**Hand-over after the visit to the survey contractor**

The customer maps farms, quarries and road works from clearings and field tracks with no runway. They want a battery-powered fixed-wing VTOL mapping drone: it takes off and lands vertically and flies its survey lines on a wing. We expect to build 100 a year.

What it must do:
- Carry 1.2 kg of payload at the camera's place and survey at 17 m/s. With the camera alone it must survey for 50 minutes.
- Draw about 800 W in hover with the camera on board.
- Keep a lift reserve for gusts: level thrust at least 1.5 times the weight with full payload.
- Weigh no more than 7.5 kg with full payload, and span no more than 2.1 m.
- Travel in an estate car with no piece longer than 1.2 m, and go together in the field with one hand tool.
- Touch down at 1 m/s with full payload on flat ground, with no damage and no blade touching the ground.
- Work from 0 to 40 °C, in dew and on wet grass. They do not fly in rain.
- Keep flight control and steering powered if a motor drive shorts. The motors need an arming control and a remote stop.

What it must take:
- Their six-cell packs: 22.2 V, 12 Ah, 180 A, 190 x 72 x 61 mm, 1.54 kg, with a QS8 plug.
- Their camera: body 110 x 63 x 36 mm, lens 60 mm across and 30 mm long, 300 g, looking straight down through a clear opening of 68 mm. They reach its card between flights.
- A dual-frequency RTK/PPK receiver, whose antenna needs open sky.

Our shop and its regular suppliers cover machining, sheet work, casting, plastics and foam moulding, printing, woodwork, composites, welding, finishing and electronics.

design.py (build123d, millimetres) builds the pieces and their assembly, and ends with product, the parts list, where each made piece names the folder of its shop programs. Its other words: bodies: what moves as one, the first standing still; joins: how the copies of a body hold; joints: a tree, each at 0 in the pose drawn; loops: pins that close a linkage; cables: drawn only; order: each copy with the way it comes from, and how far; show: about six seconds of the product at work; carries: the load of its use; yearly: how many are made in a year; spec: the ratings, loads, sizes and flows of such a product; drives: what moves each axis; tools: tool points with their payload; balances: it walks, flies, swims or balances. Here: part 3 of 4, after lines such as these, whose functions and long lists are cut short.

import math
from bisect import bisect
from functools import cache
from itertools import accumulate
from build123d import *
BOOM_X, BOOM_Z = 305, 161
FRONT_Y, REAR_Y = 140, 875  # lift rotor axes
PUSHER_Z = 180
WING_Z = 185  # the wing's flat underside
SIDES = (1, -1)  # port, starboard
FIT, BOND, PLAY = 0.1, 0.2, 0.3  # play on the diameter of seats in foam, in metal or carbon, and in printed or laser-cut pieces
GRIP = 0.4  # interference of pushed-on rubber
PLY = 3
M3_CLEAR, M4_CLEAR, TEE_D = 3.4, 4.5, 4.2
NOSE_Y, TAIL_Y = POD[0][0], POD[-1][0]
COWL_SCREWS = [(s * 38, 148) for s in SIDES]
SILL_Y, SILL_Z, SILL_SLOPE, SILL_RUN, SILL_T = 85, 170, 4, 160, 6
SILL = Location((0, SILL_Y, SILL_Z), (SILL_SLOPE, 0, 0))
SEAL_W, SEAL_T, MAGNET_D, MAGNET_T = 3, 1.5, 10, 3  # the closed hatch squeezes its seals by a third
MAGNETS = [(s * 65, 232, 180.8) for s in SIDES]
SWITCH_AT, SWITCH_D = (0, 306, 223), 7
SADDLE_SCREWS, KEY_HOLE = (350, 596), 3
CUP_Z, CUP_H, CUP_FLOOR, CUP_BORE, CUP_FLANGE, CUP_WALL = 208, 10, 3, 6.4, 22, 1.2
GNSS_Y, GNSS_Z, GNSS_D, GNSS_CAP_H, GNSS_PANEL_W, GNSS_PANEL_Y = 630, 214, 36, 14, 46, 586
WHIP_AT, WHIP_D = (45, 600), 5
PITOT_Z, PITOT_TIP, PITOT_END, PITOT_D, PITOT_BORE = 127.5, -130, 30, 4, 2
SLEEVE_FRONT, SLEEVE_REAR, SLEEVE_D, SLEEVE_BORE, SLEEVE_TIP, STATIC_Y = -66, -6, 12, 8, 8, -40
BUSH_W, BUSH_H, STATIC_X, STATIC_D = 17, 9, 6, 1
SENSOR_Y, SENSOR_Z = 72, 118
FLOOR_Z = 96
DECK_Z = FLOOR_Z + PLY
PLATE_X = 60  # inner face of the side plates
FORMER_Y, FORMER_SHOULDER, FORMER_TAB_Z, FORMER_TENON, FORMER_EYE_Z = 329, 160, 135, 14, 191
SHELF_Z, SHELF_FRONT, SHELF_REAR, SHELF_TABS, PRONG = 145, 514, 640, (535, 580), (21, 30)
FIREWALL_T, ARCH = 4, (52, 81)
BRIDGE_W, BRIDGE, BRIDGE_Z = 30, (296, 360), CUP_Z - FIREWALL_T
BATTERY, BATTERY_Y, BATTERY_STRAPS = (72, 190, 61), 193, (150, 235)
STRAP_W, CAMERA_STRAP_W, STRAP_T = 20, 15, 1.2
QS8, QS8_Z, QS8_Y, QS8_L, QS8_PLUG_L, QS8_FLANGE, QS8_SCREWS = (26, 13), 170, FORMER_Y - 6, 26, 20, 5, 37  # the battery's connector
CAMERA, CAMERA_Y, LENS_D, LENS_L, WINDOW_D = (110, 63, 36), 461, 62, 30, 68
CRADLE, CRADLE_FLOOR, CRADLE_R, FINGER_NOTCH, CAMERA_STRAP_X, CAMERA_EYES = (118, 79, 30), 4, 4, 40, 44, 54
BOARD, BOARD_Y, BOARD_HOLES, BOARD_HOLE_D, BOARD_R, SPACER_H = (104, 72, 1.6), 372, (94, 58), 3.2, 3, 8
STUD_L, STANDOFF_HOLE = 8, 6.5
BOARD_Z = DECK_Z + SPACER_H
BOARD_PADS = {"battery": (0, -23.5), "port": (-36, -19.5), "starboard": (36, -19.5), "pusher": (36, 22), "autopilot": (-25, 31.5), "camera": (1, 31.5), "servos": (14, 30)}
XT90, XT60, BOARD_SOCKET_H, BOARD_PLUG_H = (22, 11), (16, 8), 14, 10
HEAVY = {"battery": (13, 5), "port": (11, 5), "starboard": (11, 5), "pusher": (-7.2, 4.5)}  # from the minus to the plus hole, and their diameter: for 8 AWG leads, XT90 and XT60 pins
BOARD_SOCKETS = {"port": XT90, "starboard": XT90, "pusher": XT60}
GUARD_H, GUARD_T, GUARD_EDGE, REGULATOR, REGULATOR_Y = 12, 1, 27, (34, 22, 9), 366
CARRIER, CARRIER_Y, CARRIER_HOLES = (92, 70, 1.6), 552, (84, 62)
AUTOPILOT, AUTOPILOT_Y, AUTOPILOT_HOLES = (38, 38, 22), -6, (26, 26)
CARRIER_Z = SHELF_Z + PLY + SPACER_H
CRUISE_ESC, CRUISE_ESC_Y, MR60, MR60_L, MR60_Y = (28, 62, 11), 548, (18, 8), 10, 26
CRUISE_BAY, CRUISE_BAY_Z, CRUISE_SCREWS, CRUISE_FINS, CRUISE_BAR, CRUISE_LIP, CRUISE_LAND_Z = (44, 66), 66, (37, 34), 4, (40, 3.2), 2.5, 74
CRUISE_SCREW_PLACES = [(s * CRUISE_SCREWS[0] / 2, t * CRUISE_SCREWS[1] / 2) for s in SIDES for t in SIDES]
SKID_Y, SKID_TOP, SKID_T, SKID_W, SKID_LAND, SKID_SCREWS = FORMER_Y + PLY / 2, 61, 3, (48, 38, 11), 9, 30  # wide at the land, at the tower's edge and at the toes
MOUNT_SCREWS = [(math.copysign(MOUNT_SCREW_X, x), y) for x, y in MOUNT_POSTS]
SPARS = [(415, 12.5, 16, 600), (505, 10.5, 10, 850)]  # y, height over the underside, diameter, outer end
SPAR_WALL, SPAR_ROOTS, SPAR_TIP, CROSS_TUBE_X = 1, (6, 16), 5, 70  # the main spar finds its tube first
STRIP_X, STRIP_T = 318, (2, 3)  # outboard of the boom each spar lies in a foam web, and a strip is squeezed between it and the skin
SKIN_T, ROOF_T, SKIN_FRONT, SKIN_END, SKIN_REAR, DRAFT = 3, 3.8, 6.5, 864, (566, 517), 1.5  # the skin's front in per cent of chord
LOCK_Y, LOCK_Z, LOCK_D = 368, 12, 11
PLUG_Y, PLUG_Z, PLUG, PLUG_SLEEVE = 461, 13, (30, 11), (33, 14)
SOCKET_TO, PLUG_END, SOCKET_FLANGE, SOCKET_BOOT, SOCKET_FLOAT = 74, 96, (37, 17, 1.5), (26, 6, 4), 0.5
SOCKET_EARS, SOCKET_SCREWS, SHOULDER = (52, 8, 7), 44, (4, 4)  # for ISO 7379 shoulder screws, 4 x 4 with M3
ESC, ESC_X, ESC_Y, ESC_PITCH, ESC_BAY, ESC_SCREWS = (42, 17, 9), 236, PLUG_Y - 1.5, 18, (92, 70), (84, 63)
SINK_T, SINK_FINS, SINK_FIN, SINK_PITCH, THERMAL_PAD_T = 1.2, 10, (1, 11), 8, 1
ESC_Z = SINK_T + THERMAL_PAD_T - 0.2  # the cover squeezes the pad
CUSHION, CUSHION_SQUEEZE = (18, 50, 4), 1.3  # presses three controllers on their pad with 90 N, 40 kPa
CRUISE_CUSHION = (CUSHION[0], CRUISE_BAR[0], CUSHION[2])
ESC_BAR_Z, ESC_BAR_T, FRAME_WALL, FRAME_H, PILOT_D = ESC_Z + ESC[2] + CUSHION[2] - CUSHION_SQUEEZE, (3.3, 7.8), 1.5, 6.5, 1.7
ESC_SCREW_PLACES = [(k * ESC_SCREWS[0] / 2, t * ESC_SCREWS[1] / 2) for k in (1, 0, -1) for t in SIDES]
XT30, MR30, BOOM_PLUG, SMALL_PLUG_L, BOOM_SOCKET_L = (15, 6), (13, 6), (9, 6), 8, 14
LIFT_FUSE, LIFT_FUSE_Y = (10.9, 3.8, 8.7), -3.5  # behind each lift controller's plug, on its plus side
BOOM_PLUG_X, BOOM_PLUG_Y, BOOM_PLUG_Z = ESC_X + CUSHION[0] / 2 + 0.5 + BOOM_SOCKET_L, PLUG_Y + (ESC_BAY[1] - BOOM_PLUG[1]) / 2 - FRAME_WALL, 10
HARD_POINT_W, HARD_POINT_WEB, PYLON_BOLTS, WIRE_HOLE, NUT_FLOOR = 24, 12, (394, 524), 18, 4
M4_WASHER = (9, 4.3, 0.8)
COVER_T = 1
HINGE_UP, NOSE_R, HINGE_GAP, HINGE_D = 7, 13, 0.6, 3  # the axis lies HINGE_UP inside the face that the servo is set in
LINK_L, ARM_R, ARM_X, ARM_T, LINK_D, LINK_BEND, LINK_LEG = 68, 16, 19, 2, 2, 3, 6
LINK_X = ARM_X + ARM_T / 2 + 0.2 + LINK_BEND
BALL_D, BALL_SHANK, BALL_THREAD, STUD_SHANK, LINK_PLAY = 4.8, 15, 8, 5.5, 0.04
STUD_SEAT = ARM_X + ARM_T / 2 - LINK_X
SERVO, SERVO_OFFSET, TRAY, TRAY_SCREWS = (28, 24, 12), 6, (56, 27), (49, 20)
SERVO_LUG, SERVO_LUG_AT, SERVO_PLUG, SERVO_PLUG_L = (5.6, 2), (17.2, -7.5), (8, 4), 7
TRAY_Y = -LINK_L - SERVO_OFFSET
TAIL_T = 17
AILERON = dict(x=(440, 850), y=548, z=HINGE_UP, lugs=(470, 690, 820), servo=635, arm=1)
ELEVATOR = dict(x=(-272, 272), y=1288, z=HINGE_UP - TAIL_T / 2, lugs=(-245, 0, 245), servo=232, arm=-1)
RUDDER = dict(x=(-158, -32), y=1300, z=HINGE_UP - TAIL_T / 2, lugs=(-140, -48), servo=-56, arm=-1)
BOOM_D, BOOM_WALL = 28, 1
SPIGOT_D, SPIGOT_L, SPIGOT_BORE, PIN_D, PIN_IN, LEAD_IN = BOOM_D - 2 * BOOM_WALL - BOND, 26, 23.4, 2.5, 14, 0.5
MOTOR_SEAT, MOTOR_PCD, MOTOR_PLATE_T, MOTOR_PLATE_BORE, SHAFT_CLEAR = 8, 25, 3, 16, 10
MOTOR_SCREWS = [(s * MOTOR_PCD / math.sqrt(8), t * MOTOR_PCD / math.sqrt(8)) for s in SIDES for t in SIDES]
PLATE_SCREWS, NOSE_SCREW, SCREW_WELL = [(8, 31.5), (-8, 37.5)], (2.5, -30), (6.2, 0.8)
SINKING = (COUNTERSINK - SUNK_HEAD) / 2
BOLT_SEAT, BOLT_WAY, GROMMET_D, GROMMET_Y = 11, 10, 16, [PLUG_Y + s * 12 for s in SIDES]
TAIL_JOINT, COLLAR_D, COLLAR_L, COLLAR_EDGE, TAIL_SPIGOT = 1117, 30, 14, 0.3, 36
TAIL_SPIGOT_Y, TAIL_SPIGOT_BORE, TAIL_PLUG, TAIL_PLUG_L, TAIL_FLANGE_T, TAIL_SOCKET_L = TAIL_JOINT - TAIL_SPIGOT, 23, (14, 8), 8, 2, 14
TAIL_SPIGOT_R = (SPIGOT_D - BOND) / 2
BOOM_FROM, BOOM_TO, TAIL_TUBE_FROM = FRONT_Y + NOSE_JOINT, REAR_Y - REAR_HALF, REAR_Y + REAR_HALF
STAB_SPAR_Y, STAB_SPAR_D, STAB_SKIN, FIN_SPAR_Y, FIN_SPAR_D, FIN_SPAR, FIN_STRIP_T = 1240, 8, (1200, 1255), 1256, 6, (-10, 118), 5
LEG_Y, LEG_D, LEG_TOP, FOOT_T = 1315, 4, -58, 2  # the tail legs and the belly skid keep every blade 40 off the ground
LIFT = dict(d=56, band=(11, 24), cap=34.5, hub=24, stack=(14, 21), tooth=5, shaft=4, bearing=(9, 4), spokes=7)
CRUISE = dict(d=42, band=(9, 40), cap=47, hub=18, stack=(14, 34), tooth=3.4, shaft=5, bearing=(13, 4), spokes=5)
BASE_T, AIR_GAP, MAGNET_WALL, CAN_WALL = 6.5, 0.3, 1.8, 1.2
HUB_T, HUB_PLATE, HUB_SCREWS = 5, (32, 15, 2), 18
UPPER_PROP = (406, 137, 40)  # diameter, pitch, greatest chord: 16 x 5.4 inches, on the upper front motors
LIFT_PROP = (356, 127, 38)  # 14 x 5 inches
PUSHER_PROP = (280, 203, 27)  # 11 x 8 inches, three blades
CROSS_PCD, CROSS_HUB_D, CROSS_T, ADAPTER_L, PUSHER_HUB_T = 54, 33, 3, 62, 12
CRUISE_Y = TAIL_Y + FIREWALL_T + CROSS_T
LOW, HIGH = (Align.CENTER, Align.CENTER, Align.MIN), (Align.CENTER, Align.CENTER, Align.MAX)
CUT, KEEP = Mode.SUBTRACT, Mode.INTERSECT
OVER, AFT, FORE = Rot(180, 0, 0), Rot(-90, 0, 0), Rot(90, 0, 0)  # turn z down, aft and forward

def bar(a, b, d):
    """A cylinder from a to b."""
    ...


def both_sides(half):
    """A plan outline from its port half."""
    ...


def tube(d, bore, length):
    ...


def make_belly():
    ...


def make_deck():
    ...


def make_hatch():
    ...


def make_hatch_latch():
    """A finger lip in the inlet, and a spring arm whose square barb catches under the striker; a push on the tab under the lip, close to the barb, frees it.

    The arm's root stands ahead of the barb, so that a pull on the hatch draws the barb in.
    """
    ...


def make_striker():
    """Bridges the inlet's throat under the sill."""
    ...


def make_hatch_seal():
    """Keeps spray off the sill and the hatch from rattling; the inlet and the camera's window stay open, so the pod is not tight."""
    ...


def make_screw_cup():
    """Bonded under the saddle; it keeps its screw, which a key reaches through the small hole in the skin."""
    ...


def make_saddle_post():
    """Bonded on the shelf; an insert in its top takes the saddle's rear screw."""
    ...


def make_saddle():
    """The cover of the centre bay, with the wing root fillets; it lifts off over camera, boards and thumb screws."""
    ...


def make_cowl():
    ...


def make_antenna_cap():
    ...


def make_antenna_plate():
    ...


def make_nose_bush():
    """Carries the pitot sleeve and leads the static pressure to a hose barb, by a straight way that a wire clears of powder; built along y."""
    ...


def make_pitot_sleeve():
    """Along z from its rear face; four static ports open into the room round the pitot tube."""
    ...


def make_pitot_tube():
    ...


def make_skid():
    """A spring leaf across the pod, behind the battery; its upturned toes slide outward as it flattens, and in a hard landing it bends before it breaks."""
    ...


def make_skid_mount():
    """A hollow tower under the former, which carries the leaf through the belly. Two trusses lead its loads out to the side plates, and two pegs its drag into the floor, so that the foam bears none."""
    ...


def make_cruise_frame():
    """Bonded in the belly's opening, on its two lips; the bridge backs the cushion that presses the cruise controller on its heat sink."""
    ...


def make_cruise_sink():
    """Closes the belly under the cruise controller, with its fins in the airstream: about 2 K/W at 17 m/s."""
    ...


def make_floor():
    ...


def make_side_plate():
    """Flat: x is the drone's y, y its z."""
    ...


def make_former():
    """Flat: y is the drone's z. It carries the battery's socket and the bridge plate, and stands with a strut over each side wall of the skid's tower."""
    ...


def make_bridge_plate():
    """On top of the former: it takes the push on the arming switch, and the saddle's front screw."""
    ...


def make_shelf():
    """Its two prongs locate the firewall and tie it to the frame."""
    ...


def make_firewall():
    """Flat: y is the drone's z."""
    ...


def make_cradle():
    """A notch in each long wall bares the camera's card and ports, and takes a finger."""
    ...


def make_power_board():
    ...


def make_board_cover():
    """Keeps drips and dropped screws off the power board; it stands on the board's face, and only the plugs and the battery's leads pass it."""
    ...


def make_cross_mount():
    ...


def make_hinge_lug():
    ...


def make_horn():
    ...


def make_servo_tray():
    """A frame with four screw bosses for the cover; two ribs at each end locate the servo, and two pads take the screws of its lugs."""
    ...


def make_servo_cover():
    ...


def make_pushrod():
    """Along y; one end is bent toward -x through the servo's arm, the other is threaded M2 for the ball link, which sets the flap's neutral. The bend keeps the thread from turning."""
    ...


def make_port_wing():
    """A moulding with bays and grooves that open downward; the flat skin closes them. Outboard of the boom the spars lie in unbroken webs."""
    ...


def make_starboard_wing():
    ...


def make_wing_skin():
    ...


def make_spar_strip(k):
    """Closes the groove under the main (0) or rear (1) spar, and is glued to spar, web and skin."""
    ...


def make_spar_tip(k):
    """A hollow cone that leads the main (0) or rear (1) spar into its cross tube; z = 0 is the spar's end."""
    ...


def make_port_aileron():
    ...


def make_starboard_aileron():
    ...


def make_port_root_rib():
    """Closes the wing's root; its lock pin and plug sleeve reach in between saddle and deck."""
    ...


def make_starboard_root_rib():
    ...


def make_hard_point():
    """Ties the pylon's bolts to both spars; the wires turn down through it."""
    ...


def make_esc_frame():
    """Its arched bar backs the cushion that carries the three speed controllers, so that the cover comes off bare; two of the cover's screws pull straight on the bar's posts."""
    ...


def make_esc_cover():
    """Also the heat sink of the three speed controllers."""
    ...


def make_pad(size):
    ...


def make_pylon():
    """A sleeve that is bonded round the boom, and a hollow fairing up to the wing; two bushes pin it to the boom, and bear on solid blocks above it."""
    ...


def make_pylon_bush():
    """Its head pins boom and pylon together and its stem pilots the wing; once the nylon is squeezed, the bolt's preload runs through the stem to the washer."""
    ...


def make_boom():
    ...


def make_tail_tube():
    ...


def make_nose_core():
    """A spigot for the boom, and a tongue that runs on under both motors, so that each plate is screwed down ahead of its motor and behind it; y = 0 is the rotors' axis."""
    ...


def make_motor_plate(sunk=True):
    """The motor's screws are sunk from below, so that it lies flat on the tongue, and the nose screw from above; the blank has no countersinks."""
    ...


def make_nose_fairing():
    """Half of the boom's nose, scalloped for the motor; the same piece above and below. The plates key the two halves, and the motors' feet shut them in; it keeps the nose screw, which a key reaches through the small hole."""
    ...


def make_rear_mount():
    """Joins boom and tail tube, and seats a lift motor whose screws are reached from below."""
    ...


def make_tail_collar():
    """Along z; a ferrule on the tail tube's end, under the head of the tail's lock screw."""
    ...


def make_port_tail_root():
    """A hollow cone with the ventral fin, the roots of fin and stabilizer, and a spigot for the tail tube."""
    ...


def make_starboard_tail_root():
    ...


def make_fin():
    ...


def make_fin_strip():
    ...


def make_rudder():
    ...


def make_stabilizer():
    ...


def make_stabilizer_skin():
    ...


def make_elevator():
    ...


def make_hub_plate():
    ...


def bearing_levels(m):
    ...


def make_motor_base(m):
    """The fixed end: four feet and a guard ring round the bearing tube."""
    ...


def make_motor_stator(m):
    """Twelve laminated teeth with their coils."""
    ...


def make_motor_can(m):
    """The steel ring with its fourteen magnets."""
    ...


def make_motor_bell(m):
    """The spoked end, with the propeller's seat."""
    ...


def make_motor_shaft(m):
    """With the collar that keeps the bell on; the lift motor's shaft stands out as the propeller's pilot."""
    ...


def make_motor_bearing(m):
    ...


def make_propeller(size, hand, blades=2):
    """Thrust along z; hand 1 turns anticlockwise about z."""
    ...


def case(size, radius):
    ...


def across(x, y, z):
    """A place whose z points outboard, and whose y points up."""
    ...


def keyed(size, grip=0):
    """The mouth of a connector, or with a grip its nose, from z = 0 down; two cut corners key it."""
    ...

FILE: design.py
def make_servo_case():
    """x is the output's axis."""
    with BuildPart() as servo:
        with Locations((0, -SERVO_OFFSET, 0)):
            Box(*SERVO)
        with Locations((0, SERVO_LUG_AT[1] - SERVO_OFFSET, 0)):  # two flat lugs
            Box(2 * SERVO_LUG_AT[0] + SERVO_LUG[0], *SERVO_LUG)
            with GridLocations(2 * SERVO_LUG_AT[0], 0, 2, 1):
                Cylinder(1.15, SERVO[2], mode=CUT)
        add(across(-SERVO[0] / 2, -SERVO_OFFSET, 0) * keyed(SERVO_PLUG), mode=CUT)
        add(bar((0, 0, 0), (SERVO[0] / 2 + 2, 0, 0), 8))
        add(bar((SERVO[0] / 2 - 4, 0, 0), (ARM_X, 0, 0), 4.06), mode=CUT)
    return servo.part


def make_servo_arm():
    with BuildPart() as arm:
        with BuildSketch(Plane.YZ.offset(ARM_X - ARM_T / 2)):
            Circle(3.4)
            with Locations((0, -ARM_R / 2)):
                SlotCenterToCenter(ARM_R, 4.6, rotation=90)
            with Locations((0, -ARM_R)):
                Circle((LINK_D + LINK_PLAY) / 2, mode=CUT)
        extrude(amount=ARM_T)
        add(bar((SERVO[0] / 2 - 3.9, 0, 0), (ARM_X, 0, 0), 4))
    return arm.part


def make_ball_stud():
    """Its ball is the origin; the collar bears on the horn, and the M2 shank points to -x."""
    with BuildPart() as stud:
        Sphere(BALL_D / 2)
        add([bar((STUD_SEAT, 0, 0), (STUD_SEAT + 0.8, 0, 0), 4.4), bar((STUD_SEAT - STUD_SHANK, 0, 0), (0, 0, 0), LINK_D)])
    return stud.part


def make_ball_link():
    with BuildPart() as link:
        add([bar((-1.5, 0, 0), (1.5, 0, 0), BALL_D + 2.2), bar((0, -BALL_SHANK, 0), (0, -BALL_D / 2 - 0.4, 0), 4)])
        Sphere((BALL_D + LINK_PLAY) / 2, mode=CUT)
        add(bar((0, -BALL_SHANK, 0), (0, -BALL_D + 0.8, 0), LINK_D), mode=CUT)
    return link.part


def make_lift_controller():
    """The supply and signal plug goes in at -x, the motor's at +x."""
    with BuildPart() as controller:
        add(case(ESC, 0.8))
        add([across(s * ESC[0] / 2, 0, ESC[2] / 2) * keyed(size) for s, size in zip(SIDES, (MR30, XT30))], mode=CUT)
    return controller.part


def make_cruise_controller():
    """Its heat spreader faces down; the motor's plug goes in from above."""
    with BuildPart() as controller:
        add(case(CRUISE_ESC, 2))
        add(Pos(0, MR60_Y, CRUISE_ESC[2]) * keyed(MR60), mode=CUT)
    return controller.part


def make_battery():
    with BuildPart() as battery:
        Box(*BATTERY, align=LOW)
        fillet(battery.edges(), 3)
    return battery.part


def make_strap(outline, width):
    """A closed band round a sketch in the xz plane."""
    with BuildPart() as strap:
        with BuildSketch(Plane.XZ):
            inside = Polygon(*outline, align=None, mode=Mode.PRIVATE)
            add(inside)
            offset(amount=STRAP_T)
            add(inside, mode=CUT)
        extrude(amount=width / 2, both=True)
    return strap.part


def make_camera():
    """Lens down; z = 0 is the body's front."""
    with BuildPart() as camera:
        add(case(CAMERA, CRADLE_R))
        Cylinder(LENS_D / 2 - 1.1, LENS_L, align=HIGH)
        with Locations((0, 0, -LENS_L)):
            Cylinder(LENS_D / 2 - 7, 3, align=LOW, mode=CUT)
        with Locations((-6, 0, CAMERA[2])):
            Box(56, 44, 1, mode=CUT)  # the screen
        with Locations(*((0, s * CAMERA_EYES / 2, CAMERA[2]) for s in SIDES)):
            Box(6, 4, 3, align=LOW)  # the ends of the lanyard that lifts it out
    return camera.part


def make_carrier():
    with BuildPart() as carrier:
        add(case(CARRIER, 3))
        with GridLocations(*CARRIER_HOLES, 2, 2):
            Cylinder(1.6, 10, mode=CUT)
        with Locations((0, AUTOPILOT_Y)):
            with GridLocations(*AUTOPILOT_HOLES, 2, 2):
                Cylinder(1.6, 10, mode=CUT)
        with Locations((0, 0, CARRIER[2])):
            with Locations((0, 27)):
                with GridLocations(13, 0, 5, 1):
                    Box(10, 6, 5, align=LOW)  # sockets
            with GridLocations(70, 13, 2, 4):
                Box(6, 10, 5, align=LOW)
    return carrier.part


def make_autopilot():
    with BuildPart() as autopilot:
        Box(*AUTOPILOT, align=LOW)
        chamfer(autopilot.edges().filter_by(Axis.Z), 4)
        with GridLocations(*AUTOPILOT_HOLES, 2, 2):
            Cylinder(1.5, 6, align=LOW, mode=CUT)
    return autopilot.part


def make_gnss_module():
    with BuildPart() as module:
        Cylinder(GNSS_D / 2 - 2.5, 1.6, align=LOW)
        Box(21, 21, 7, align=LOW)
        Box(16, 16, 11, align=LOW)
    return module.part


def make_airspeed_sensor():
    with BuildPart() as sensor:
        add(case((22, 20, 1.6), 1))
        Box(15, 10, 13, align=LOW)
        add([bar((x, 0, PITOT_Z - SENSOR_Z), (x, -12, PITOT_Z - SENSOR_Z), 3) for x in (0, STATIC_X)])
    return sensor.part


def make_arming_switch():
    with BuildPart() as switch:
        Cylinder(SWITCH_D / 2, SWITCH_AT[2] - CUP_Z, align=HIGH)
        Cylinder(SWITCH_D / 2 + 1, 1.5, align=LOW)
        Cylinder(SWITCH_D / 2 - 0.5, 3, align=LOW)
    return switch.part


def make_whip():
    with BuildPart() as whip:
        Cylinder(WHIP_D / 2, 40, align=LOW)
        fillet(whip.edges().sort_by(Axis.Z)[0], 2)
    return whip.part


def make_socket(size, length):
    """Its mouth is at z = 0 and opens to +z."""
    with BuildPart() as socket:
        add(Pos(0, 0, -length) * case((*size, length), 2.5 if size[1] > 10 else 1))
        add(keyed(size), mode=CUT)
    return socket.part


def make_plug(size, length):
    """Its nose points to -z."""
    with BuildPart() as plug:
        add(case((*size, length), 2.5 if size[1] > 10 else 1))
        add(keyed(size, 0.02))
    return plug.part


def make_wing_socket():
    """Its flange backs on the side plate, and its leads leave by a boot below. Two shoulder screws in its ears keep it captive and let it float, so that the spars bear the wing and not the contacts."""
    flange = PLATE_X + PLY - SOCKET_TO
    with BuildPart() as socket:
        add(make_socket(PLUG, SOCKET_TO - PLATE_X))
        add([Pos(0, 0, flange) * case(size, 2.5) for size in (SOCKET_FLANGE, SOCKET_EARS)])
        add(keyed(PLUG), mode=CUT)
        with GridLocations(SOCKET_SCREWS, 0, 2, 1):
            Cylinder(1.5, 40, mode=CUT)
        with Locations((0, -PLUG[1] / 2 - SOCKET_BOOT[2] / 2, flange + SOCKET_FLANGE[2])):
            Box(SOCKET_BOOT[0], SOCKET_BOOT[2], SOCKET_BOOT[1], align=LOW)
    return socket.part

def make_battery_socket():
    """Its tapped flange lies behind the former."""
    with BuildPart() as socket:
        add(make_socket(QS8, QS8_L))
        add(Pos(0, 0, QS8_Y - FORMER_Y - PLY - QS8_FLANGE) * case((QS8_SCREWS + 9, QS8[1], QS8_FLANGE), 2.5))
        with GridLocations(QS8_SCREWS, 0, 2, 1):
            Cylinder(1.5, 2 * QS8_L, mode=CUT)
    return socket.part


def make_board_socket(name):
    """An upright socket whose two pins are soldered in the power board."""
    pitch, hole = HEAVY[name]
    with BuildPart() as socket:
        add(make_socket(BOARD_SOCKETS[name], BOARD_SOCKET_H))
        with Locations(*((s * pitch / 2, 0, -BOARD_SOCKET_H) for s in SIDES)):
            Cylinder((hole - BOND) / 2, BOARD[2] + 1.5, align=HIGH)
    return socket.part


def make_tail_plug():
    """Its round flange is bonded against a shoulder in the tail's spigot."""
    with BuildPart() as plug:
        add(make_plug(TAIL_PLUG, TAIL_PLUG_L))
        Cylinder((TAIL_SPIGOT_BORE - PLAY) / 2, TAIL_FLANGE_T, align=LOW)
    return plug.part


def make_leg_foot():
    with BuildPart() as foot:
        Cylinder(LEG_D / 2 + 1.5, 14, align=LOW)
        fillet(foot.edges().sort_by(Axis.Z)[0], 1.5)
        with Locations((0, 0, FOOT_T)):
            Cylinder((LEG_D - GRIP) / 2, 14, align=LOW, mode=CUT)
    return foot.part


def make_grommet():
    """z = 0 is the boom's axis."""
    r, top, under = GROMMET_D / 2, BOOM_D / 2, BOOM_D / 2 - 4.2
    with BuildPart() as grommet:
        with BuildSketch(Plane.XZ):
            Polygon((r - 1.2, under - 1.2), (r - 0.3, under - 1.2), (r + 0.5, under), (r, under), (r, top), (r + 1.5, top), (r + 1.5, top + 1.2), (r - 1.2, top + 1.2), align=None)
        revolve(axis=Axis.Z)
    return grommet.part


# ================================================================ bought: fasteners
def make_push_on_washer():
    """A spring steel dish whose claws bite the wire."""
    claw = LINK_D / 2 - 0.04
    with BuildPart() as washer:
        with BuildSketch(Plane.XZ):
            Polygon((claw, 1), (3, 0), (4.85, 0), (4.85, 0.3), (3, 0.3), (claw, 1.3), align=None)
        revolve(axis=Axis.Z)
    return washer.part


def make_standoff():
    with BuildPart() as standoff:
        with BuildSketch():
            RegularPolygon(2.75, 6, major_radius=False)
        extrude(amount=SPACER_H)
        Cylinder(1.5, STUD_L, align=HIGH)
        with Locations((0, 0, SPACER_H)):
            Cylinder(1.5, STANDOFF_HOLE, align=HIGH, mode=CUT)
    return standoff.part


def make_tee_nut():
    with BuildPart() as nut:
        Cylinder(6.5, 0.8, align=HIGH)
        Cylinder(TEE_D / 2, 3.8, align=LOW)
        Cylinder(1.5, 20, mode=CUT)
    return nut.part


def make_button_screw(d, length):
    with BuildPart() as screw:
        with BuildSketch(Plane.XZ):
            with BuildLine():
                dome = ThreePointArc((0.95 * d, 0.08 * d), (0.72 * d, 0.37 * d), (0.39 * d, 0.55 * d))
                Polyline(dome @ 1, (0, 0.55 * d), (0, -length), (0.39 * d, -length), (d / 2, 0.12 * d - length), (d / 2, 0), (0.95 * d, 0), dome @ 0)
            make_face()
        revolve(axis=Axis.Z)
        with BuildSketch(Plane.XY.offset(0.2 * d)):
            RegularPolygon(0.32 * d, 6, major_radius=False)
        extrude(amount=d, mode=CUT)
    return screw.part


def make_sunk_screw(d, length):
    with BuildPart() as screw:
        with BuildSketch(Plane.XZ):
            Polygon((0, -length), (0.4 * d, -length), (d / 2, 0.1 * d - length), (d / 2, -0.62 * d), (1.12 * d, 0), (0, 0), align=None)
        revolve(axis=Axis.Z)
        with BuildSketch():
            RegularPolygon(d / 3, 6, major_radius=False)
        extrude(amount=-0.44 * d, mode=CUT)
    return screw.part


def make_shoulder_screw():
    """z = 0 is the end of its shoulder."""
    with BuildPart() as screw:
        Cylinder(1.5, SOCKET_EARS[2], align=HIGH)
        chamfer(screw.edges().sort_by(Axis.Z)[0], 0.3)
        Cylinder(SHOULDER[0] / 2, SHOULDER[1], align=LOW)
        with Locations((0, 0, SHOULDER[1])):
            Cylinder(3.5, 3, align=LOW)
        with BuildSketch(Plane.XY.offset(SHOULDER[1] + 1)):
            RegularPolygon(1, 6, major_radius=False)
        extrude(amount=3, mode=CUT)
    return screw.part


def make_tapping_screw(d, length):
    with BuildPart() as screw:
        with BuildSketch(Plane.XZ):
            Polygon((0, -length), (0.1 * d, -length), (d / 2, 0.8 * d - length), (d / 2, 0), (0.95 * d, 0), (0.95 * d, 0.48 * d), (0.62 * d, 0.83 * d), (0, 0.83 * d), align=None)
        revolve(axis=Axis.Z)
        with Locations((0, 0, 0.83 * d)):
            for turn in (0, 90):
                Box(d, 0.22 * d, 0.7 * d, rotation=(0, 0, turn), mode=CUT)
    return screw.part


def make_nut(d, flats, height, ring=0):
    with BuildPart() as nut:
        with BuildSketch():
            RegularPolygon(flats / 2, 6, major_radius=False)
        extrude(amount=height)
        if ring:
            Cylinder(flats * 0.47, ring, align=LOW)
        Cylinder(d / 2, 30, mode=CUT)
    return nut.part


def make_insert(d, length):
    with BuildPart() as insert:
        Cylinder(d / 2 + 0.5, length, align=HIGH)
        Cylinder(d / 2, length, align=HIGH, mode=CUT)
    return insert.part


def make_cap_screw(d, length):
    with BuildPart() as screw:
        Cylinder(d / 2, length, align=HIGH)
        chamfer(screw.edges().sort_by(Axis.Z)[0], 0.11 * d)
        Cylinder(0.875 * d, d, align=LOW)
        with BuildSketch(Plane.XY.offset(0.45 * d)):
            RegularPolygon(0.375 * d, 6, major_radius=False)
        extrude(amount=d, mode=CUT)
    return screw.part


def make_thumb_screw():
    with BuildPart() as screw:
        Cylinder(2, 12, align=HIGH)
        Cylinder(4, 6, align=LOW)
        with Locations((0, 0, 6)):
            Cylinder(8, 3.5, align=LOW)
    return screw.part


# ================================================================ where everything stands
WING, STAB = Pos(0, 0, WING_Z), Pos(0, 0, BOOM_Z)
BOOMS = [Pos(s * BOOM_X, 0, BOOM_Z) for s in SIDES]
FINS = [boom * Rot(0, 90, 0) for boom in BOOMS]
NOSES = [boom * Pos(0, FRONT_Y, 0) * Rot(0, turn, 0) for turn in (0, 180) for boom in BOOMS]
SEATS = [place * Pos(0, 0, MOTOR_SEAT) for place in NOSES + [boom * Pos(0, REAR_Y, 0) for boom in BOOMS]]
ROTORS = ["port upper rotor", "starboard upper rotor", "port lower rotor", "starboard lower rotor", "port rear rotor", "starboard rear rotor"]
BLADE_ANGLES, PUSHER_ANGLE = (36, 57, -66, 48, 76, 65), -2
SPINS = [seat * Rot(0, 0, angle) for seat, angle in zip(SEATS, BLADE_ANGLES)]
HUBS = [spin * Pos(0, 0, LIFT["cap"] + HUB_T / 2) * Rot(0, 180 * (k in (2, 3)), 0) for k, spin in enumerate(SPINS)]
# Three rotors turn each way, and each front pair against itself
# Seen from above, the port rear rotor turns anticlockwise and the starboard one clockwise, so that the wing's twist helps them to steer in hover.
PROPELLERS = ["Upper propeller-1", "Upper propeller-2", "Anticlockwise propeller-1", "Anticlockwise propeller-2", "Anticlockwise propeller-3", "Clockwise propeller-1"]
CRUISE_SEAT = Pos(0, CRUISE_Y, PUSHER_Z) * AFT
QUARTERS = [Rot(0, 0, 45 + 90 * k) for k in range(4)]
STARBOARD_AILERON = dict(AILERON, x=tuple(-x for x in AILERON["x"][::-1]), lugs=tuple(-x for x in AILERON["lugs"]), servo=-AILERON["servo"], arm=-1)
CONTROLS = [  # axis, its flap, the frame of the surface that carries it, the flap's sizes in that frame, throw
    ("port aileron", "Port aileron-1", WING, AILERON, 20), ("starboard aileron", "Starboard aileron-1", WING, STARBOARD_AILERON, 20), ("elevator", "Elevator-1", STAB, ELEVATOR, 25),
    ("port rudder", "Rudder-1", FINS[0], RUDDER, 25), ("starboard rudder", "Rudder-2", FINS[1], RUDDER, 25)]
SETS = [(frame * Pos(flap["servo"], flap["y"], flap["z"]), flap["arm"]) for _, _, frame, flap, _ in CONTROLS]
ROD_ENDS = [frame * Pos(flap["x"][0] + 5, flap["y"], flap["z"]) * Rot(0, 90, 0) for _, _, frame, flap, _ in CONTROLS]


def corners(pitch):
    return [Pos(a * pitch[0] / 2, b * pitch[1] / 2, 0) for a in SIDES for b in SIDES]


def flip(s):
    return Rot(0, 90 - 90 * s, 0)


def rod_length(flap):
    return flap["x"][1] - flap["x"][0] - 10


BOARD_POSTS = [Pos(0, BOARD_Y, DECK_Z) * at for at in corners(BOARD_HOLES)] + [Pos(0, CARRIER_Y, SHELF_Z + PLY) * at for at in corners(CARRIER_HOLES)]
BOARD_AT = Pos(0, BOARD_Y, BOARD_Z) * Rot(0, 0, 180)
BOARD_TOP = BOARD_AT * Pos(0, 0, BOARD[2])
BOARD_MOUTHS = [BOARD_TOP * Pos(*BOARD_PADS[name], BOARD_SOCKET_H) * Rot(0, 0, 90) for name in BOARD_SOCKETS]
BATTERY_MOUTH = Pos(0, QS8_Y, QS8_Z) * FORE
WING_MOUTHS = [across(s * SOCKET_TO, PLUG_Y, WING_Z + PLUG_Z) for s in SIDES]
SOCKET_SEATS = [across(s * (PLATE_X + PLY), PLUG_Y + t * SOCKET_SCREWS / 2, WING_Z + PLUG_Z) * OVER for s in SIDES for t in SIDES]
BOOM_MOUTHS = [across(s * BOOM_PLUG_X, BOOM_PLUG_Y, WING_Z + BOOM_PLUG_Z) * Rot(0, 0, 90) for s in SIDES]
TAIL_MOUTHS = [boom * Pos(0, TAIL_SPIGOT_Y, 0) * AFT for boom in BOOMS]
ESCS = [WING * Pos(s * ESC_X, ESC_Y + k * ESC_PITCH, ESC_Z) * Rot(0, 0, 90 - 90 * s) for s in SIDES for k in (-1, 0, 1)]
CRUISE_BAY_AT = Pos(0, CRUISE_ESC_Y, CRUISE_BAY_Z)
SERVOS = [at * Pos(0, -LINK_L, 0) * flip(s) for at, s in SETS]
LINKS = [at * Pos(s * LINK_X, 0, -ARM_R) * flip(s) for at, s in SETS]
RECEIVER_AT, RADIO_AT, RC_AT = (-33, 611, SHELF_Z + PLY), (25, 614, SHELF_Z + PLY), (47, 536, DECK_Z)
THERMISTOR, THERMISTOR_AT = (4, 12, 12), (BATTERY[0] / 2 + 2, BATTERY_Y, DECK_Z)
WHIP_Z = 60

if __name__ == "__main__":
    (main_y, main_z, main_d, _), (rear_y, rear_z, rear_d, _) = SPARS
    lift_base, lift_stator, lift_can, lift_bell, lift_shaft, lift_bearing = (f(LIFT) for f in (make_motor_base, make_motor_stator, make_motor_can, make_motor_bell, make_motor_shaft, make_motor_bearing))
    cruise_bearing = make_motor_bearing(CRUISE)
    upper_propeller, anticlockwise = make_propeller(UPPER_PROP, -1), make_propeller(LIFT_PROP, 1)
    m3x6, m3x8, m3x10, m3x12, m3x20 = (make_button_screw(3, length) for length in (6, 8, 10, 12, 20))
    m4x25, m4_washer, pylon_bush, screw_cup, grommet = make_cap_screw(4, 25), tube(*M4_WASHER), make_pylon_bush(), make_screw_cup(), make_grommet()
    cover_screw, tee_nut, thumb_screw = make_tapping_screw(2.2, 6.5), make_tee_nut(), make_thumb_screw()
    lock_nut, m4_nut, spacer, magnet, pin = make_nut(3, 5.5, 2.4, 4), make_nut(4, 7, 3.2, 5), make_standoff(), tube(MAGNET_D, 0, MAGNET_T), tube(PIN_D, 0, BOOM_D)
    m3_insert, m4_insert = make_insert(3, 5), make_insert(4, 8)
    seal, side_plate, wing_skin, hard_point, esc_frame, esc_cover = make_hatch_seal(), make_side_plate(), make_wing_skin(), make_hard_point(), make_esc_frame(), make_esc_cover()
    pylon, front_boom, tail_tube, nose_core, motor_plate, nose_fairing = make_pylon(), make_boom(), make_tail_tube(), make_nose_core(), make_motor_plate(), make_nose_fairing()
    rear_mount, collar, hub_plate, fin, fin_strip, rudder = make_rear_mount(), make_tail_collar(), make_hub_plate(), make_fin(), make_fin_strip(), make_rudder()
    lug, horn, tray, servo_cover, pushrod, servo_case, servo_arm = make_hinge_lug(), make_horn(), make_servo_tray(), make_servo_cover(), make_pushrod(), make_servo_case(), make_servo_arm()
    keeper, ball_stud, ball_link, m2_nut, esc, thermal_pad, foot = make_push_on_washer(), make_ball_stud(), make_ball_link(), make_nut(2, 4, 1.6, 2.2), make_lift_controller(), make_pad((ESC[0], 2 * ESC_PITCH + ESC[1], THERMAL_PAD_T)), make_leg_foot()
    main_spar, rear_spar = (tube(d, d - 2 * SPAR_WALL, end - root) for (_, _, d, end), root in zip(SPARS, SPAR_ROOTS))
    main_tip, rear_tip, main_strip, rear_strip = make_spar_tip(0), make_spar_tip(1), make_spar_strip(0), make_spar_strip(1)
    fin_spar, leg = tube(FIN_SPAR_D, FIN_SPAR_D - 2, FIN_SPAR[1] - FIN_SPAR[0] - FIT), tube(LEG_D, 0, BOOM_Z + LEG_TOP - FOOT_T)
    aileron_rod, rudder_rod = tube(HINGE_D, 0, rod_length(AILERON)), tube(HINGE_D, 0, rod_length(RUDDER))
    wing_socket, wing_plug, shoulder_screw = make_wing_socket(), make_plug(PLUG, PLUG_END - SOCKET_TO), make_shoulder_screw()
    m4x10, sunk_m3x8, cushion = make_button_screw(4, 10), make_sunk_screw(3, 8), make_pad(CUSHION)
    xt90_socket, xt90_plug, servo_plug = make_board_socket("port"), make_plug(XT90, BOARD_PLUG_H), make_plug(SERVO_PLUG, SERVO_PLUG_L)
    boom_socket, boom_plug, motor_plug, controller_plug = make_socket(BOOM_PLUG, BOOM_SOCKET_L), *(make_plug(size, SMALL_PLUG_L) for size in (BOOM_PLUG, MR30, XT30))
    tail_socket, tail_plug, lift_fuse = make_socket(TAIL_PLUG, TAIL_SOCKET_L), make_tail_plug(), case(LIFT_FUSE, 0.5)
    battery_strap = make_strap(both_sides([(BATTERY[0] / 2, FLOOR_Z), (BATTERY[0] / 2, DECK_Z + BATTERY[2])]), STRAP_W)
    camera_z = DECK_Z + CRADLE_FLOOR
    camera_strap = make_strap(both_sides([(CRADLE[1] / 2, FLOOR_Z), (CRADLE[1] / 2, DECK_Z + CRADLE[2]), (CAMERA[1] / 2, camera_z + CAMERA[2])]), CAMERA_STRAP_W)
    lock_y = TAIL_JOINT - COLLAR_L / 2
    assembly = Compound(children=[
        Location() * make_belly(),  # Belly-1
        Location() * make_deck(),  # Deck-1
        Location() * make_hatch(),  # Hatch-1
        Location() * make_saddle(),  # Saddle-1
        *[Pos(0, y, CUP_Z) * screw_cup for y in SADDLE_SCREWS],  # Screw cup
        *[Pos(0, y, CUP_Z + CUP_FLOOR) * m3x8 for y in SADDLE_SCREWS],  # Saddle screw
        Location() * make_cowl(),  # Cowl-1
        SILL * make_hatch_latch(),  # Hatch latch-1
        SILL * Pos(0, 0, -SILL_T - PLY) * make_striker(),  # Striker-1
        *[SILL * Pos(0, 0, SEAL_T / 2) * flip(s) * seal for s in SIDES],  # Hatch seal
        *[Pos(x, y, z + dz) * magnet for dz in (-MAGNET_T, 0) for x, y, z in MAGNETS],  # Magnet
        Pos(0, SKID_Y, 0) * make_skid(),  # Skid-1
        *[Pos(0, SKID_Y + s * SKID_SCREWS / 2, SKID_TOP - SKID_T) * OVER * m4x10 for s in SIDES],  # Skid screw
        *[Pos(0, SKID_Y + s * SKID_SCREWS / 2, SKID_TOP) * OVER * m4_insert for s in SIDES],  # Skid insert
        Pos(0, SKID_Y, 0) * make_skid_mount(),  # Skid mount-1
        *[Pos(x, SKID_Y + y, FLOOR_Z) * m3_insert for x, y in MOUNT_SCREWS],  # Mount insert
        *[Pos(x, SKID_Y + y, DECK_Z) * m3x8 for x, y in MOUNT_SCREWS],  # Mount screw
        Pos(0, 0, PITOT_Z) * make_nose_bush(),  # Nose bush-1
        Pos(0, SLEEVE_REAR, PITOT_Z) * FORE * make_pitot_sleeve(),  # Pitot sleeve-1
        Pos(0, PITOT_END, PITOT_Z) * FORE * make_pitot_tube(),  # Pitot tube-1
        Pos(0, SENSOR_Y, SENSOR_Z) * make_airspeed_sensor(),  # Airspeed sensor-1
        Pos(SWITCH_AT) * make_arming_switch(),  # Arming switch-1
        Pos(*WHIP_AT, WHIP_Z) * make_whip(),  # Telemetry antenna-1
        Pos(0, GNSS_Y, GNSS_Z) * make_antenna_plate(),  # Antenna plate-1
        Pos(0, GNSS_Y, GNSS_Z + PLY) * make_gnss_module(),  # GNSS antenna-1
        Pos(0, GNSS_Y, GNSS_Z + PLY) * make_antenna_cap(),  # Antenna cap-1
        Pos(0, 0, FLOOR_Z) * make_floor(),  # Floor-1
        *[Location(Plane.YZ.offset(x)) * side_plate for x in (PLATE_X, -PLATE_X - PLY)],  # Side plate
        Pos(0, FORMER_Y + PLY, 0) * FORE * make_former(),  # Former-1
        Pos(0, 0, BRIDGE_Z) * make_bridge_plate(),  # Bridge plate-1
        Pos(0, SADDLE_SCREWS[0], BRIDGE_Z) * tee_nut,  # Saddle nut-1
        Pos(0, 0, SHELF_Z) * make_shelf(),  # Shelf-1
        Pos(0, SADDLE_SCREWS[1], SHELF_Z + PLY) * make_saddle_post(),  # Saddle post-1
        Pos(0, SADDLE_SCREWS[1], CUP_Z) * m3_insert,  # Post insert-1
        Pos(0, TAIL_Y + FIREWALL_T, 0) * FORE * make_firewall(),  # Firewall-1
        Pos(-CROSS_TUBE_X, main_y, WING_Z + main_z) * Rot(0, 90, 0) * tube(main_d + 2 * SPAR_WALL, main_d + BOND, 2 * CROSS_TUBE_X),  # Main cross tube-1
        Pos(-CROSS_TUBE_X, rear_y, WING_Z + rear_z) * Rot(0, 90, 0) * tube(rear_d + 2 * SPAR_WALL, rear_d + BOND, 2 * CROSS_TUBE_X),  # Rear cross tube-1
        *[at * shoulder_screw for at in SOCKET_SEATS],  # Shoulder screw
        *[at * Pos(0, 0, PLY) * m4_washer for at in SOCKET_SEATS],  # Socket washer
        *[at * wing_socket for at in WING_MOUTHS],  # Wing socket
        BATTERY_MOUTH * make_battery_socket(),  # Battery socket-1
        *[Pos(s * QS8_SCREWS / 2, FORMER_Y, QS8_Z) * FORE * m3x8 for s in SIDES],  # Socket screw
        BATTERY_MOUTH * make_plug(QS8, QS8_PLUG_L),  # Battery plug-1
        Pos(0, BATTERY_Y, DECK_Z) * make_battery(),  # Battery-1
        Pos(THERMISTOR_AT) * case(THERMISTOR, 1),  # Battery thermistor-1
        *[Pos(0, y, 0) * battery_strap for y in BATTERY_STRAPS],  # Battery strap
        Pos(0, CAMERA_Y, DECK_Z) * make_cradle(),  # Cradle-1
        Pos(0, CAMERA_Y, camera_z) * make_camera(),  # Camera-1
        *[Pos(s * CAMERA_STRAP_X, CAMERA_Y, 0) * Rot(0, 0, 90) * camera_strap for s in SIDES],  # Camera strap
        BOARD_AT * make_power_board(),  # Power board-1
        *[at * xt90_socket for at in BOARD_MOUTHS[:2]],  # Wing feed socket
        *[at * xt90_plug for at in BOARD_MOUTHS[:2]],  # Wing feed plug
        BOARD_MOUTHS[2] * make_board_socket("pusher"),  # Cruise feed socket-1
        BOARD_MOUTHS[2] * make_plug(XT60, BOARD_PLUG_H),  # Cruise feed plug-1
        BOARD_TOP * make_board_cover(),  # Board cover-1
        *[BOARD_TOP * at * Pos(0, 0, GUARD_H + GUARD_T) * m3x20 for at in corners(BOARD_HOLES)],  # Cover screw
        Pos(0, REGULATOR_Y, BOARD_Z + BOARD[2] + GUARD_H + GUARD_T) * case(REGULATOR, 2),  # Servo regulator-1
        Pos(0, CARRIER_Y, CARRIER_Z) * make_carrier(),  # Carrier board-1
        Pos(0, CARRIER_Y + AUTOPILOT_Y, CARRIER_Z + CARRIER[2]) * make_autopilot(),  # Autopilot-1
        *[Pos(0, CARRIER_Y + AUTOPILOT_Y, CARRIER_Z) * at * OVER * m3x6 for at in corners(AUTOPILOT_HOLES)],  # Autopilot screw
        *[post * spacer for post in BOARD_POSTS],  # Spacer
        *[post * Pos(0, 0, SPACER_H + CARRIER[2]) * m3x6 for post in BOARD_POSTS[4:]],  # Board screw
        *[post * Pos(0, 0, -PLY) * OVER * lock_nut for post in BOARD_POSTS],  # Board nut
        Pos(RECEIVER_AT) * case((42, 40, 10), 2),  # Survey receiver-1
        Pos(RADIO_AT) * case((26, 44, 9), 2),  # Telemetry radio-1
        Pos(RC_AT) * case((18, 28, 6), 1),  # Control receiver-1
        CRUISE_BAY_AT * make_cruise_frame(),  # Cruise frame-1
        CRUISE_BAY_AT * make_cruise_sink(),  # Cruise sink-1
        CRUISE_BAY_AT * Pos(0, 0, SINK_T) * make_pad((*CRUISE_ESC[:2], THERMAL_PAD_T)),  # Cruise thermal pad-1
        CRUISE_BAY_AT * Pos(0, 0, ESC_Z) * make_cruise_controller(),  # Cruise controller-1
        CRUISE_BAY_AT * Pos(0, 0, ESC_Z + CRUISE_ESC[2] - CUSHION_SQUEEZE) * make_pad(CRUISE_CUSHION),  # Cruise cushion-1
        *[CRUISE_BAY_AT * Pos(*at) * OVER * cover_screw for at in CRUISE_SCREW_PLACES],  # Sink screw
        CRUISE_BAY_AT * Pos(0, MR60_Y, ESC_Z + CRUISE_ESC[2]) * make_plug(MR60, MR60_L),  # Cruise plug-1
        CRUISE_SEAT * Pos(0, 0, -CROSS_T) * make_cross_mount(),  # Cross mount-1
        *[CRUISE_SEAT * turn * Pos(CROSS_PCD / 2, 0, 0) * m3x12 for turn in QUARTERS],  # Firewall screw
        *[CRUISE_SEAT * turn * Pos(CROSS_PCD / 2, 0, -CROSS_T - FIREWALL_T) * OVER * lock_nut for turn in QUARTERS],  # Firewall nut
        *[Pos(x, TAIL_Y + FIREWALL_T + 2, z) * AFT * m3x8 for x, z in COWL_SCREWS],  # Cowl screw
        *[Pos(x, TAIL_Y, z) * AFT * tee_nut for x, z in COWL_SCREWS],  # Cowl nut
        CRUISE_SEAT * make_motor_base(CRUISE),  # Cruise motor base-1
        CRUISE_SEAT * make_motor_stator(CRUISE),  # Cruise stator-1
        *[CRUISE_SEAT * Pos(0, 0, z) * cruise_bearing for z in bearing_levels(CRUISE)],  # Cruise bearing
        CRUISE_SEAT * make_motor_can(CRUISE),  # Cruise magnet ring-1
        CRUISE_SEAT * make_motor_bell(CRUISE),  # Cruise bell-1
        CRUISE_SEAT * make_motor_shaft(CRUISE),  # Cruise shaft-1
        CRUISE_SEAT * Pos(0, 0, ADAPTER_L + PUSHER_HUB_T / 2) * OVER * Rot(0, 0, PUSHER_ANGLE) * make_propeller(PUSHER_PROP, 1, 3),  # Pusher propeller-1
        CRUISE_SEAT * Pos(0, 0, ADAPTER_L + PUSHER_HUB_T) * tube(12, 6.4, 1.6),  # Pusher washer-1
        CRUISE_SEAT * Pos(0, 0, ADAPTER_L + PUSHER_HUB_T + 1.6) * make_nut(6, 10, 5.2, 7),  # Pusher nut-1
        WING * make_port_wing(),  # Port wing-1
        WING * make_starboard_wing(),  # Starboard wing-1
        *[WING * Pos(0, 0, SKIN_T * (s < 0)) * flip(s) * wing_skin for s in SIDES],  # Wing skin
        WING * make_port_root_rib(),  # Port root rib-1
        WING * make_starboard_root_rib(),  # Starboard root rib-1
        *[across(s * SPAR_ROOTS[0], main_y, WING_Z + main_z) * main_spar for s in SIDES],  # Main spar
        *[across(s * SPAR_ROOTS[1], rear_y, WING_Z + rear_z) * rear_spar for s in SIDES],  # Rear spar
        *[across(s * SPAR_ROOTS[0], main_y, WING_Z + main_z) * main_tip for s in SIDES],  # Main spar tip
        *[across(s * SPAR_ROOTS[1], rear_y, WING_Z + rear_z) * rear_tip for s in SIDES],  # Rear spar tip
        *[WING * Pos(s * (STRIP_X + SPARS[0][3]) / 2, main_y, SKIN_T) * main_strip for s in SIDES],  # Main spar strip
        *[WING * Pos(s * (STRIP_X + SPARS[1][3]) / 2, rear_y, SKIN_T) * rear_strip for s in SIDES],  # Rear spar strip
        *[at * wing_plug for at in WING_MOUTHS],  # Wing plug
        *[across(s * (PLATE_X + PLY), LOCK_Y, WING_Z + LOCK_Z) * OVER * m4_insert for s in SIDES],  # Lock insert
        *[across(s * PLATE_X, LOCK_Y, WING_Z + LOCK_Z) * OVER * thumb_screw for s in SIDES],  # Thumb screw
        *[WING * Pos(s * BOOM_X, 0, 0) * hard_point for s in SIDES],  # Hard point
        *[WING * Pos(s * BOOM_X, y, NUT_FLOOR) * m4_washer for s in SIDES for y in PYLON_BOLTS],  # Pylon washer
        *[WING * Pos(s * BOOM_X, y, NUT_FLOOR + M4_WASHER[2]) * m4_nut for s in SIDES for y in PYLON_BOLTS],  # Pylon nut
        *[WING * Pos(s * ESC_X, PLUG_Y, 0) * esc_frame for s in SIDES],  # Controller frame
        *[WING * Pos(s * ESC_X, PLUG_Y, 0) * esc_cover for s in SIDES],  # Controller cover
        *[WING * Pos(s * ESC_X, ESC_Y, SINK_T) * thermal_pad for s in SIDES],  # Thermal pad
        *[WING * Pos(s * ESC_X, ESC_Y, ESC_BAR_Z - CUSHION[2]) * cushion for s in SIDES],  # Controller cushion
        *[at * esc for at in ESCS],  # Lift controller
        *[at * across(-ESC[0] / 2, 0, ESC[2] / 2) * controller_plug for at in ESCS],  # Controller plug
        *[WING * Pos(s * (ESC_X - (ESC[0] + LIFT_FUSE[0]) / 2 - SMALL_PLUG_L), ESC_Y + k * ESC_PITCH + LIFT_FUSE_Y, ESC_Z + (ESC[2] - LIFT_FUSE[2]) / 2) * lift_fuse for s in SIDES for k in (-1, 0, 1)],  # Lift fuse
        *[at * across(ESC[0] / 2, 0, ESC[2] / 2) * motor_plug for at in ESCS],  # Motor plug
        *[at * boom_socket for at in BOOM_MOUTHS],  # Boom socket
        *[at * boom_plug for at in BOOM_MOUTHS],  # Boom plug
        *[WING * Pos(s * ESC_X, PLUG_Y, 0) * Pos(*at) * OVER * cover_screw for s in SIDES for at in ESC_SCREW_PLACES],  # Controller screw
        WING * make_port_aileron(),  # Port aileron-1
        WING * make_starboard_aileron(),  # Starboard aileron-1
        *[boom * pylon for boom in BOOMS],  # Pylon
        *[boom * Pos(0, y, BOLT_SEAT) * pylon_bush for boom in BOOMS for y in PYLON_BOLTS],  # Pylon bush
        *[boom * Pos(0, y, BOLT_SEAT) * OVER * m4x25 for boom in BOOMS for y in PYLON_BOLTS],  # Pylon bolt
        *[boom * Pos(0, y, 0) * grommet for boom in BOOMS for y in GROMMET_Y],  # Grommet

        *[boom * Pos(0, BOOM_FROM, 0) * front_boom for boom in BOOMS],  # Boom
        *[boom * Pos(0, TAIL_TUBE_FROM, 0) * tail_tube for boom in BOOMS],  # Tail tube
        *[nose * nose_core for nose in NOSES[:2]],  # Nose core
        *[boom * Pos(0, REAR_Y, 0) * rear_mount for boom in BOOMS],  # Rear mount
        *[boom * Pos(0, y, -BOOM_D / 2) * pin for boom in BOOMS for y in (BOOM_FROM + PIN_IN, BOOM_TO - PIN_IN, TAIL_TUBE_FROM + PIN_IN)],  # Boom pin
        *[nose * Pos(0, 0, MOTOR_SEAT - MOTOR_PLATE_T) * motor_plate for nose in NOSES],  # Motor plate
        *[nose * nose_fairing for nose in NOSES],  # Nose fairing
        *[nose * Pos(x, y, MOTOR_SEAT) * m3x10 for nose in NOSES for x, y in PLATE_SCREWS],  # Plate screw
        *[nose * Pos(*NOSE_SCREW, MOTOR_SEAT - SINKING) * sunk_m3x8 for nose in NOSES],  # Nose screw
        *[seat * Pos(*at, SINKING - MOTOR_PLATE_T) * OVER * sunk_m3x8 for seat in SEATS[:4] for at in MOTOR_SCREWS],  # Front motor screw
        *[seat * lift_base for seat in SEATS],  # Lift motor base
        *[seat * lift_stator for seat in SEATS],  # Lift stator
        *[seat * Pos(0, 0, z) * lift_bearing for seat in SEATS for z in bearing_levels(LIFT)],  # Lift bearing
        *[spin * lift_can for spin in SPINS],  # Lift magnet ring
        *[spin * lift_bell for spin in SPINS],  # Lift bell
        *[spin * lift_shaft for spin in SPINS],  # Lift shaft
        *[seat * turn * Pos(MOTOR_PCD / 2, 0, -MOTOR_PLATE_T) * OVER * m3x8 for seat in SEATS[4:] + [CRUISE_SEAT] for turn in QUARTERS],  # Motor screw
        *[hub * upper_propeller for hub in HUBS[:2]],  # Upper propeller
        *[hub * anticlockwise for hub in HUBS[2:5]],  # Anticlockwise propeller
        HUBS[5] * make_propeller(LIFT_PROP, -1),  # Clockwise propeller-1
        *[spin * Pos(0, 0, LIFT["cap"] + HUB_T) * hub_plate for spin in SPINS],  # Hub plate
        *[spin * Pos(s * HUB_SCREWS / 2, 0, LIFT["cap"] + HUB_T + HUB_PLATE[2]) * m3x12 for spin in SPINS for s in SIDES],  # Propeller screw
        *[boom * Pos(0, TAIL_JOINT, 0) * FORE * collar for boom in BOOMS],  # Tail collar
        *[at * tail_socket for at in TAIL_MOUTHS],  # Tail socket
        *[at * tail_plug for at in TAIL_MOUTHS],  # Tail plug
        BOOMS[0] * make_port_tail_root(),  # Port tail root-1
        BOOMS[1] * make_starboard_tail_root(),  # Starboard tail root-1
        *[boom * Pos(0, lock_y, 0.2 - TAIL_SPIGOT_R) * OVER * m3_insert for boom in BOOMS],  # Tail insert
        *[boom * Pos(0, lock_y, -COLLAR_D / 2) * OVER * m3x8 for boom in BOOMS],  # Tail screw
        *[Pos(s * BOOM_X, LEG_Y, FOOT_T) * leg for s in SIDES],  # Tail leg
        *[Pos(s * BOOM_X, LEG_Y, 0) * foot for s in SIDES],  # Foot
        STAB * make_stabilizer(),  # Stabilizer-1
        STAB * Pos(0, 0, -TAIL_T / 2) * make_stabilizer_skin(),  # Stabilizer skin-1
        STAB * Pos(-BOOM_X - 7.5, STAB_SPAR_Y, 0) * Rot(0, 90, 0) * tube(STAB_SPAR_D, STAB_SPAR_D - 2, 2 * BOOM_X + 15),  # Stabilizer spar-1
        STAB * make_elevator(),  # Elevator-1
        *[place * fin for place in FINS],  # Fin
        *[boom * Pos(0, FIN_SPAR_Y, FIN_SPAR[0]) * fin_spar for boom in BOOMS],  # Fin spar
        *[place * Pos(FIT - FIN_SPAR[1], FIN_SPAR_Y, -TAIL_T / 2) * fin_strip for place in FINS],  # Fin strip
        *[place * rudder for place in FINS],  # Rudder
        *[end * aileron_rod for end in ROD_ENDS[:2]],  # Aileron rod
        ROD_ENDS[2] * tube(HINGE_D, 0, rod_length(ELEVATOR)),  # Elevator rod-1
        *[end * rudder_rod for end in ROD_ENDS[3:]],  # Rudder rod
        *[frame * Pos(x, flap["y"], flap["z"]) * lug for _, _, frame, flap, _ in CONTROLS for x in flap["lugs"]],  # Hinge lug
        *[at * Pos(s * ARM_X, 0, 0) * horn for at, s in SETS],  # Horn
        *[at * Pos(0, TRAY_Y, 0) * tray for at, s in SETS],  # Servo tray
        *[at * servo_case for at in SERVOS],  # Servo
        *[at * across(-SERVO[0] / 2, -SERVO_OFFSET, 0) * servo_plug for at in SERVOS],  # Servo plug
        *[at * Pos(t * SERVO_LUG_AT[0], TRAY_Y + SERVO_LUG_AT[1], -SERVO_LUG[1] / 2) * OVER * cover_screw for at, _ in SETS for t in SIDES],  # Servo lug screw
        *[at * Pos(0, -LINK_L, 0) * Rot(0, 0, 90 - 90 * s) * servo_arm for at, s in SETS],  # Servo arm
        *[at * Pos(0, TRAY_Y, COVER_T / 2 - HINGE_UP) * flip(s) * servo_cover for at, s in SETS],  # Servo cover
        *[at * Pos(0, TRAY_Y, -HINGE_UP) * corner * OVER * cover_screw for at, s in SETS for corner in corners(TRAY_SCREWS)],  # Servo screw
        *[at * pushrod for at in LINKS],  # Pushrod
        *[at * ball_link for at in LINKS],  # Ball link
        *[at * ball_stud for at in LINKS],  # Ball stud
        *[at * Pos(s * (ARM_X - ARM_T / 2), 0, -ARM_R) * Rot(0, -90 * s, 0) * m2_nut for at, s in SETS],  # Ball nut
        *[at * Pos(s * (ARM_X - ARM_T / 2 - 0.2), -LINK_L, -ARM_R) * Rot(0, -90 * s, 0) * keeper for at, s in SETS],  # Rod keeper
    ])


# ================================================================ the product
WHITE, BLACK, ORANGE, CARBON = "#eef0f3 plastic", "black plastic", "#e08a4e paint", "#222326 plastic"
WHITE_PAINT, BLADE = "#eef0f3 paint", "#adaeb1 plastic"
LIFT_MOTOR = "brushless outrunner motor 5006, 450 rpm/V, 22.2 V 500 W"
CRUISE_MOTOR = "brushless outrunner motor 3520, 520 rpm/V, 22.2 V 700 W"
SERVO_UNIT = "digital metal-gear servo 12 mm, 6 V 0.45 N m"
SPONGE = "silicone sponge tape 18 x 4 mm, adhesive on both faces, 90 kPa at 25 %"
BALL_UNIT = "ball link M2 with 4.8 mm ball stud"
UP, DOWN, FORWARD, BACK = (0, 0, 1), (0, 0, -1), (0, -1, 0), (0, 1, 0)
HANDS = ("Port", "Starboard")


def made(folder, material, finish, **more):
    return {"folder": folder, "material": material, "finish": finish, **more}


def bought(name, finish, grams, material, **more):
    return {"bought": name, "finish": finish, "grams": grams, "material": material, **more}


def carbon(d, bore, length, finish=CARBON, supplied=""):
    kind = f"carbon fibre tube {d:g} x {bore:g}" if bore else f"carbon fibre rod {d:g}"
    return bought(f"{kind}, {length:g} long{supplied}", finish, round(math.pi / 4 * (d * d - bore * bore) * length * 0.00155, 1), "carbon fibre")


def tapped(places, top, bottom):
    return [{"male": False, "d": 3, "pitch": 0.5, "from": [x, y, top], "to": [x, y, bottom]} for x, y in places]


def some(name, count, group=0):
    """The names of one group of count copies."""
    return [f"{name}-{group * count + k + 1}" for k in range(count)]


def spot(place, x=0, y=0, z=0):
    return [round(v, 3) for v in (place * Pos(x, y, z)).position]


def heading(place, x=0, y=0, z=0):
    return [round(a - b, 3) for a, b in zip(spot(place, x, y, z), spot(place))]


def put(names, way=None, travel=40, **more):
    return {"put": [names] if isinstance(names, str) else names, **({"from": list(way), "travel": travel} if way else {}), **more}


def group(name, *steps):
    return {"group": name, "steps": list(steps)}


BASE_HOLES = tapped(MOTOR_SCREWS, 0, BASE_T)
TEE_NUT = bought("pronged tee nut M3 for plywood", "zinc steel", 1, "steel", threads=tapped([(0, 0)], 3.8, -0.8))
# Every screw that goes into a tapped hole or an insert is locked: by thread locker, or by a nylon patch if it is undone in the field (saddle, tail, propellers, thumb screws).
PIECES = {
    **{name: made(name.lower().replace(" ", "_"), "foam", WHITE) for name in (
        "Belly", "Deck", "Hatch", "Saddle", "Port wing", "Starboard wing", "Wing skin", "Main spar strip", "Rear spar strip", "Port aileron", "Starboard aileron",
        "Stabilizer", "Stabilizer skin", "Elevator", "Fin", "Fin strip", "Rudder")},
    **{name: made(name.lower().replace(" ", "_"), "PA12", WHITE_PAINT) for name in ("Cowl", "Nose bush", "Pylon", "Nose fairing", "Port tail root", "Starboard tail root")},
    **{name: made(name.lower().replace(" ", "_"), "PA12", WHITE) for name in (
        "Port root rib", "Starboard root rib", "Main spar tip", "Rear spar tip", "Hard point", "Controller frame", "Cruise frame", "Skid mount", "Servo tray", "Horn", "Screw cup", "Saddle post", "Board cover")},
    **{name: made(name.lower().replace(" ", "_"), "plywood", "plywood") for name in ("Floor", "Side plate", "Former", "Bridge plate", "Shelf", "Firewall", "Striker", "Antenna plate")},
    **{name: made(name.lower().replace(" ", "_"), "aluminium 6061-T6", "aluminium") for name in ("Motor plate", "Cross mount")},
    **{name: made(name.lower().replace(" ", "_"), "aluminium 6061-T6", "anodised aluminium") for name in ("Nose core", "Pylon bush")},
    "Rear mount": made("rear_mount", "aluminium 6061-T6", WHITE_PAINT),
    **{name: made(name.lower().replace(" ", "_"), "aluminium 6063-T6", "anodised aluminium") for name in ("Controller cover", "Cruise sink")},
    "Hinge lug": made("hinge_lug", "PA6", WHITE),
    "Hatch latch": made("hatch_latch", "PA12", "#7d838b plastic"),
    "Antenna cap": made("antenna_cap", "PA12", "#55595f plastic"),
    "Skid": made("skid", "aluminium 7075-T6", "#26272a anodised aluminium"),
    "Hatch seal": made("hatch_seal", "foam", "black foam"),
    "Cradle": made("cradle", "foam", "black foam"),
    "Servo cover": made("servo_cover", "ABS", WHITE),
    "Pitot sleeve": made("pitot_sleeve", "aluminium 6061-T6", "#26272a anodised aluminium"),
    "Pitot tube": made("pitot_tube", "stainless steel 304", "stainless steel"),
    "Tail collar": made("tail_collar", "aluminium 6061-T6", "#4a4d52 anodised aluminium"),
    "Hub plate": made("hub_plate", "aluminium 6061-T6", "#2c2e31 anodised aluminium"),
    "Pushrod": made("pushrod", "stainless steel 304", "stainless steel"),
    "Power board": made("power_board", "FR4", "green"),
    "Lift motor base": bought(LIFT_MOTOR, ORANGE, 18, "aluminium", threads=BASE_HOLES),
    "Lift stator": bought(LIFT_MOTOR, "copper", 44, "copper"),
    "Lift bearing": bought(LIFT_MOTOR, "steel", 1, "steel"),
    "Lift magnet ring": bought(LIFT_MOTOR, "#141414 paint", 28, "steel"),
    "Lift bell": bought(LIFT_MOTOR, ORANGE, 12, "aluminium", threads=tapped([(s * HUB_SCREWS / 2, 0) for s in SIDES], LIFT["cap"], LIFT["band"][1] + 3)),
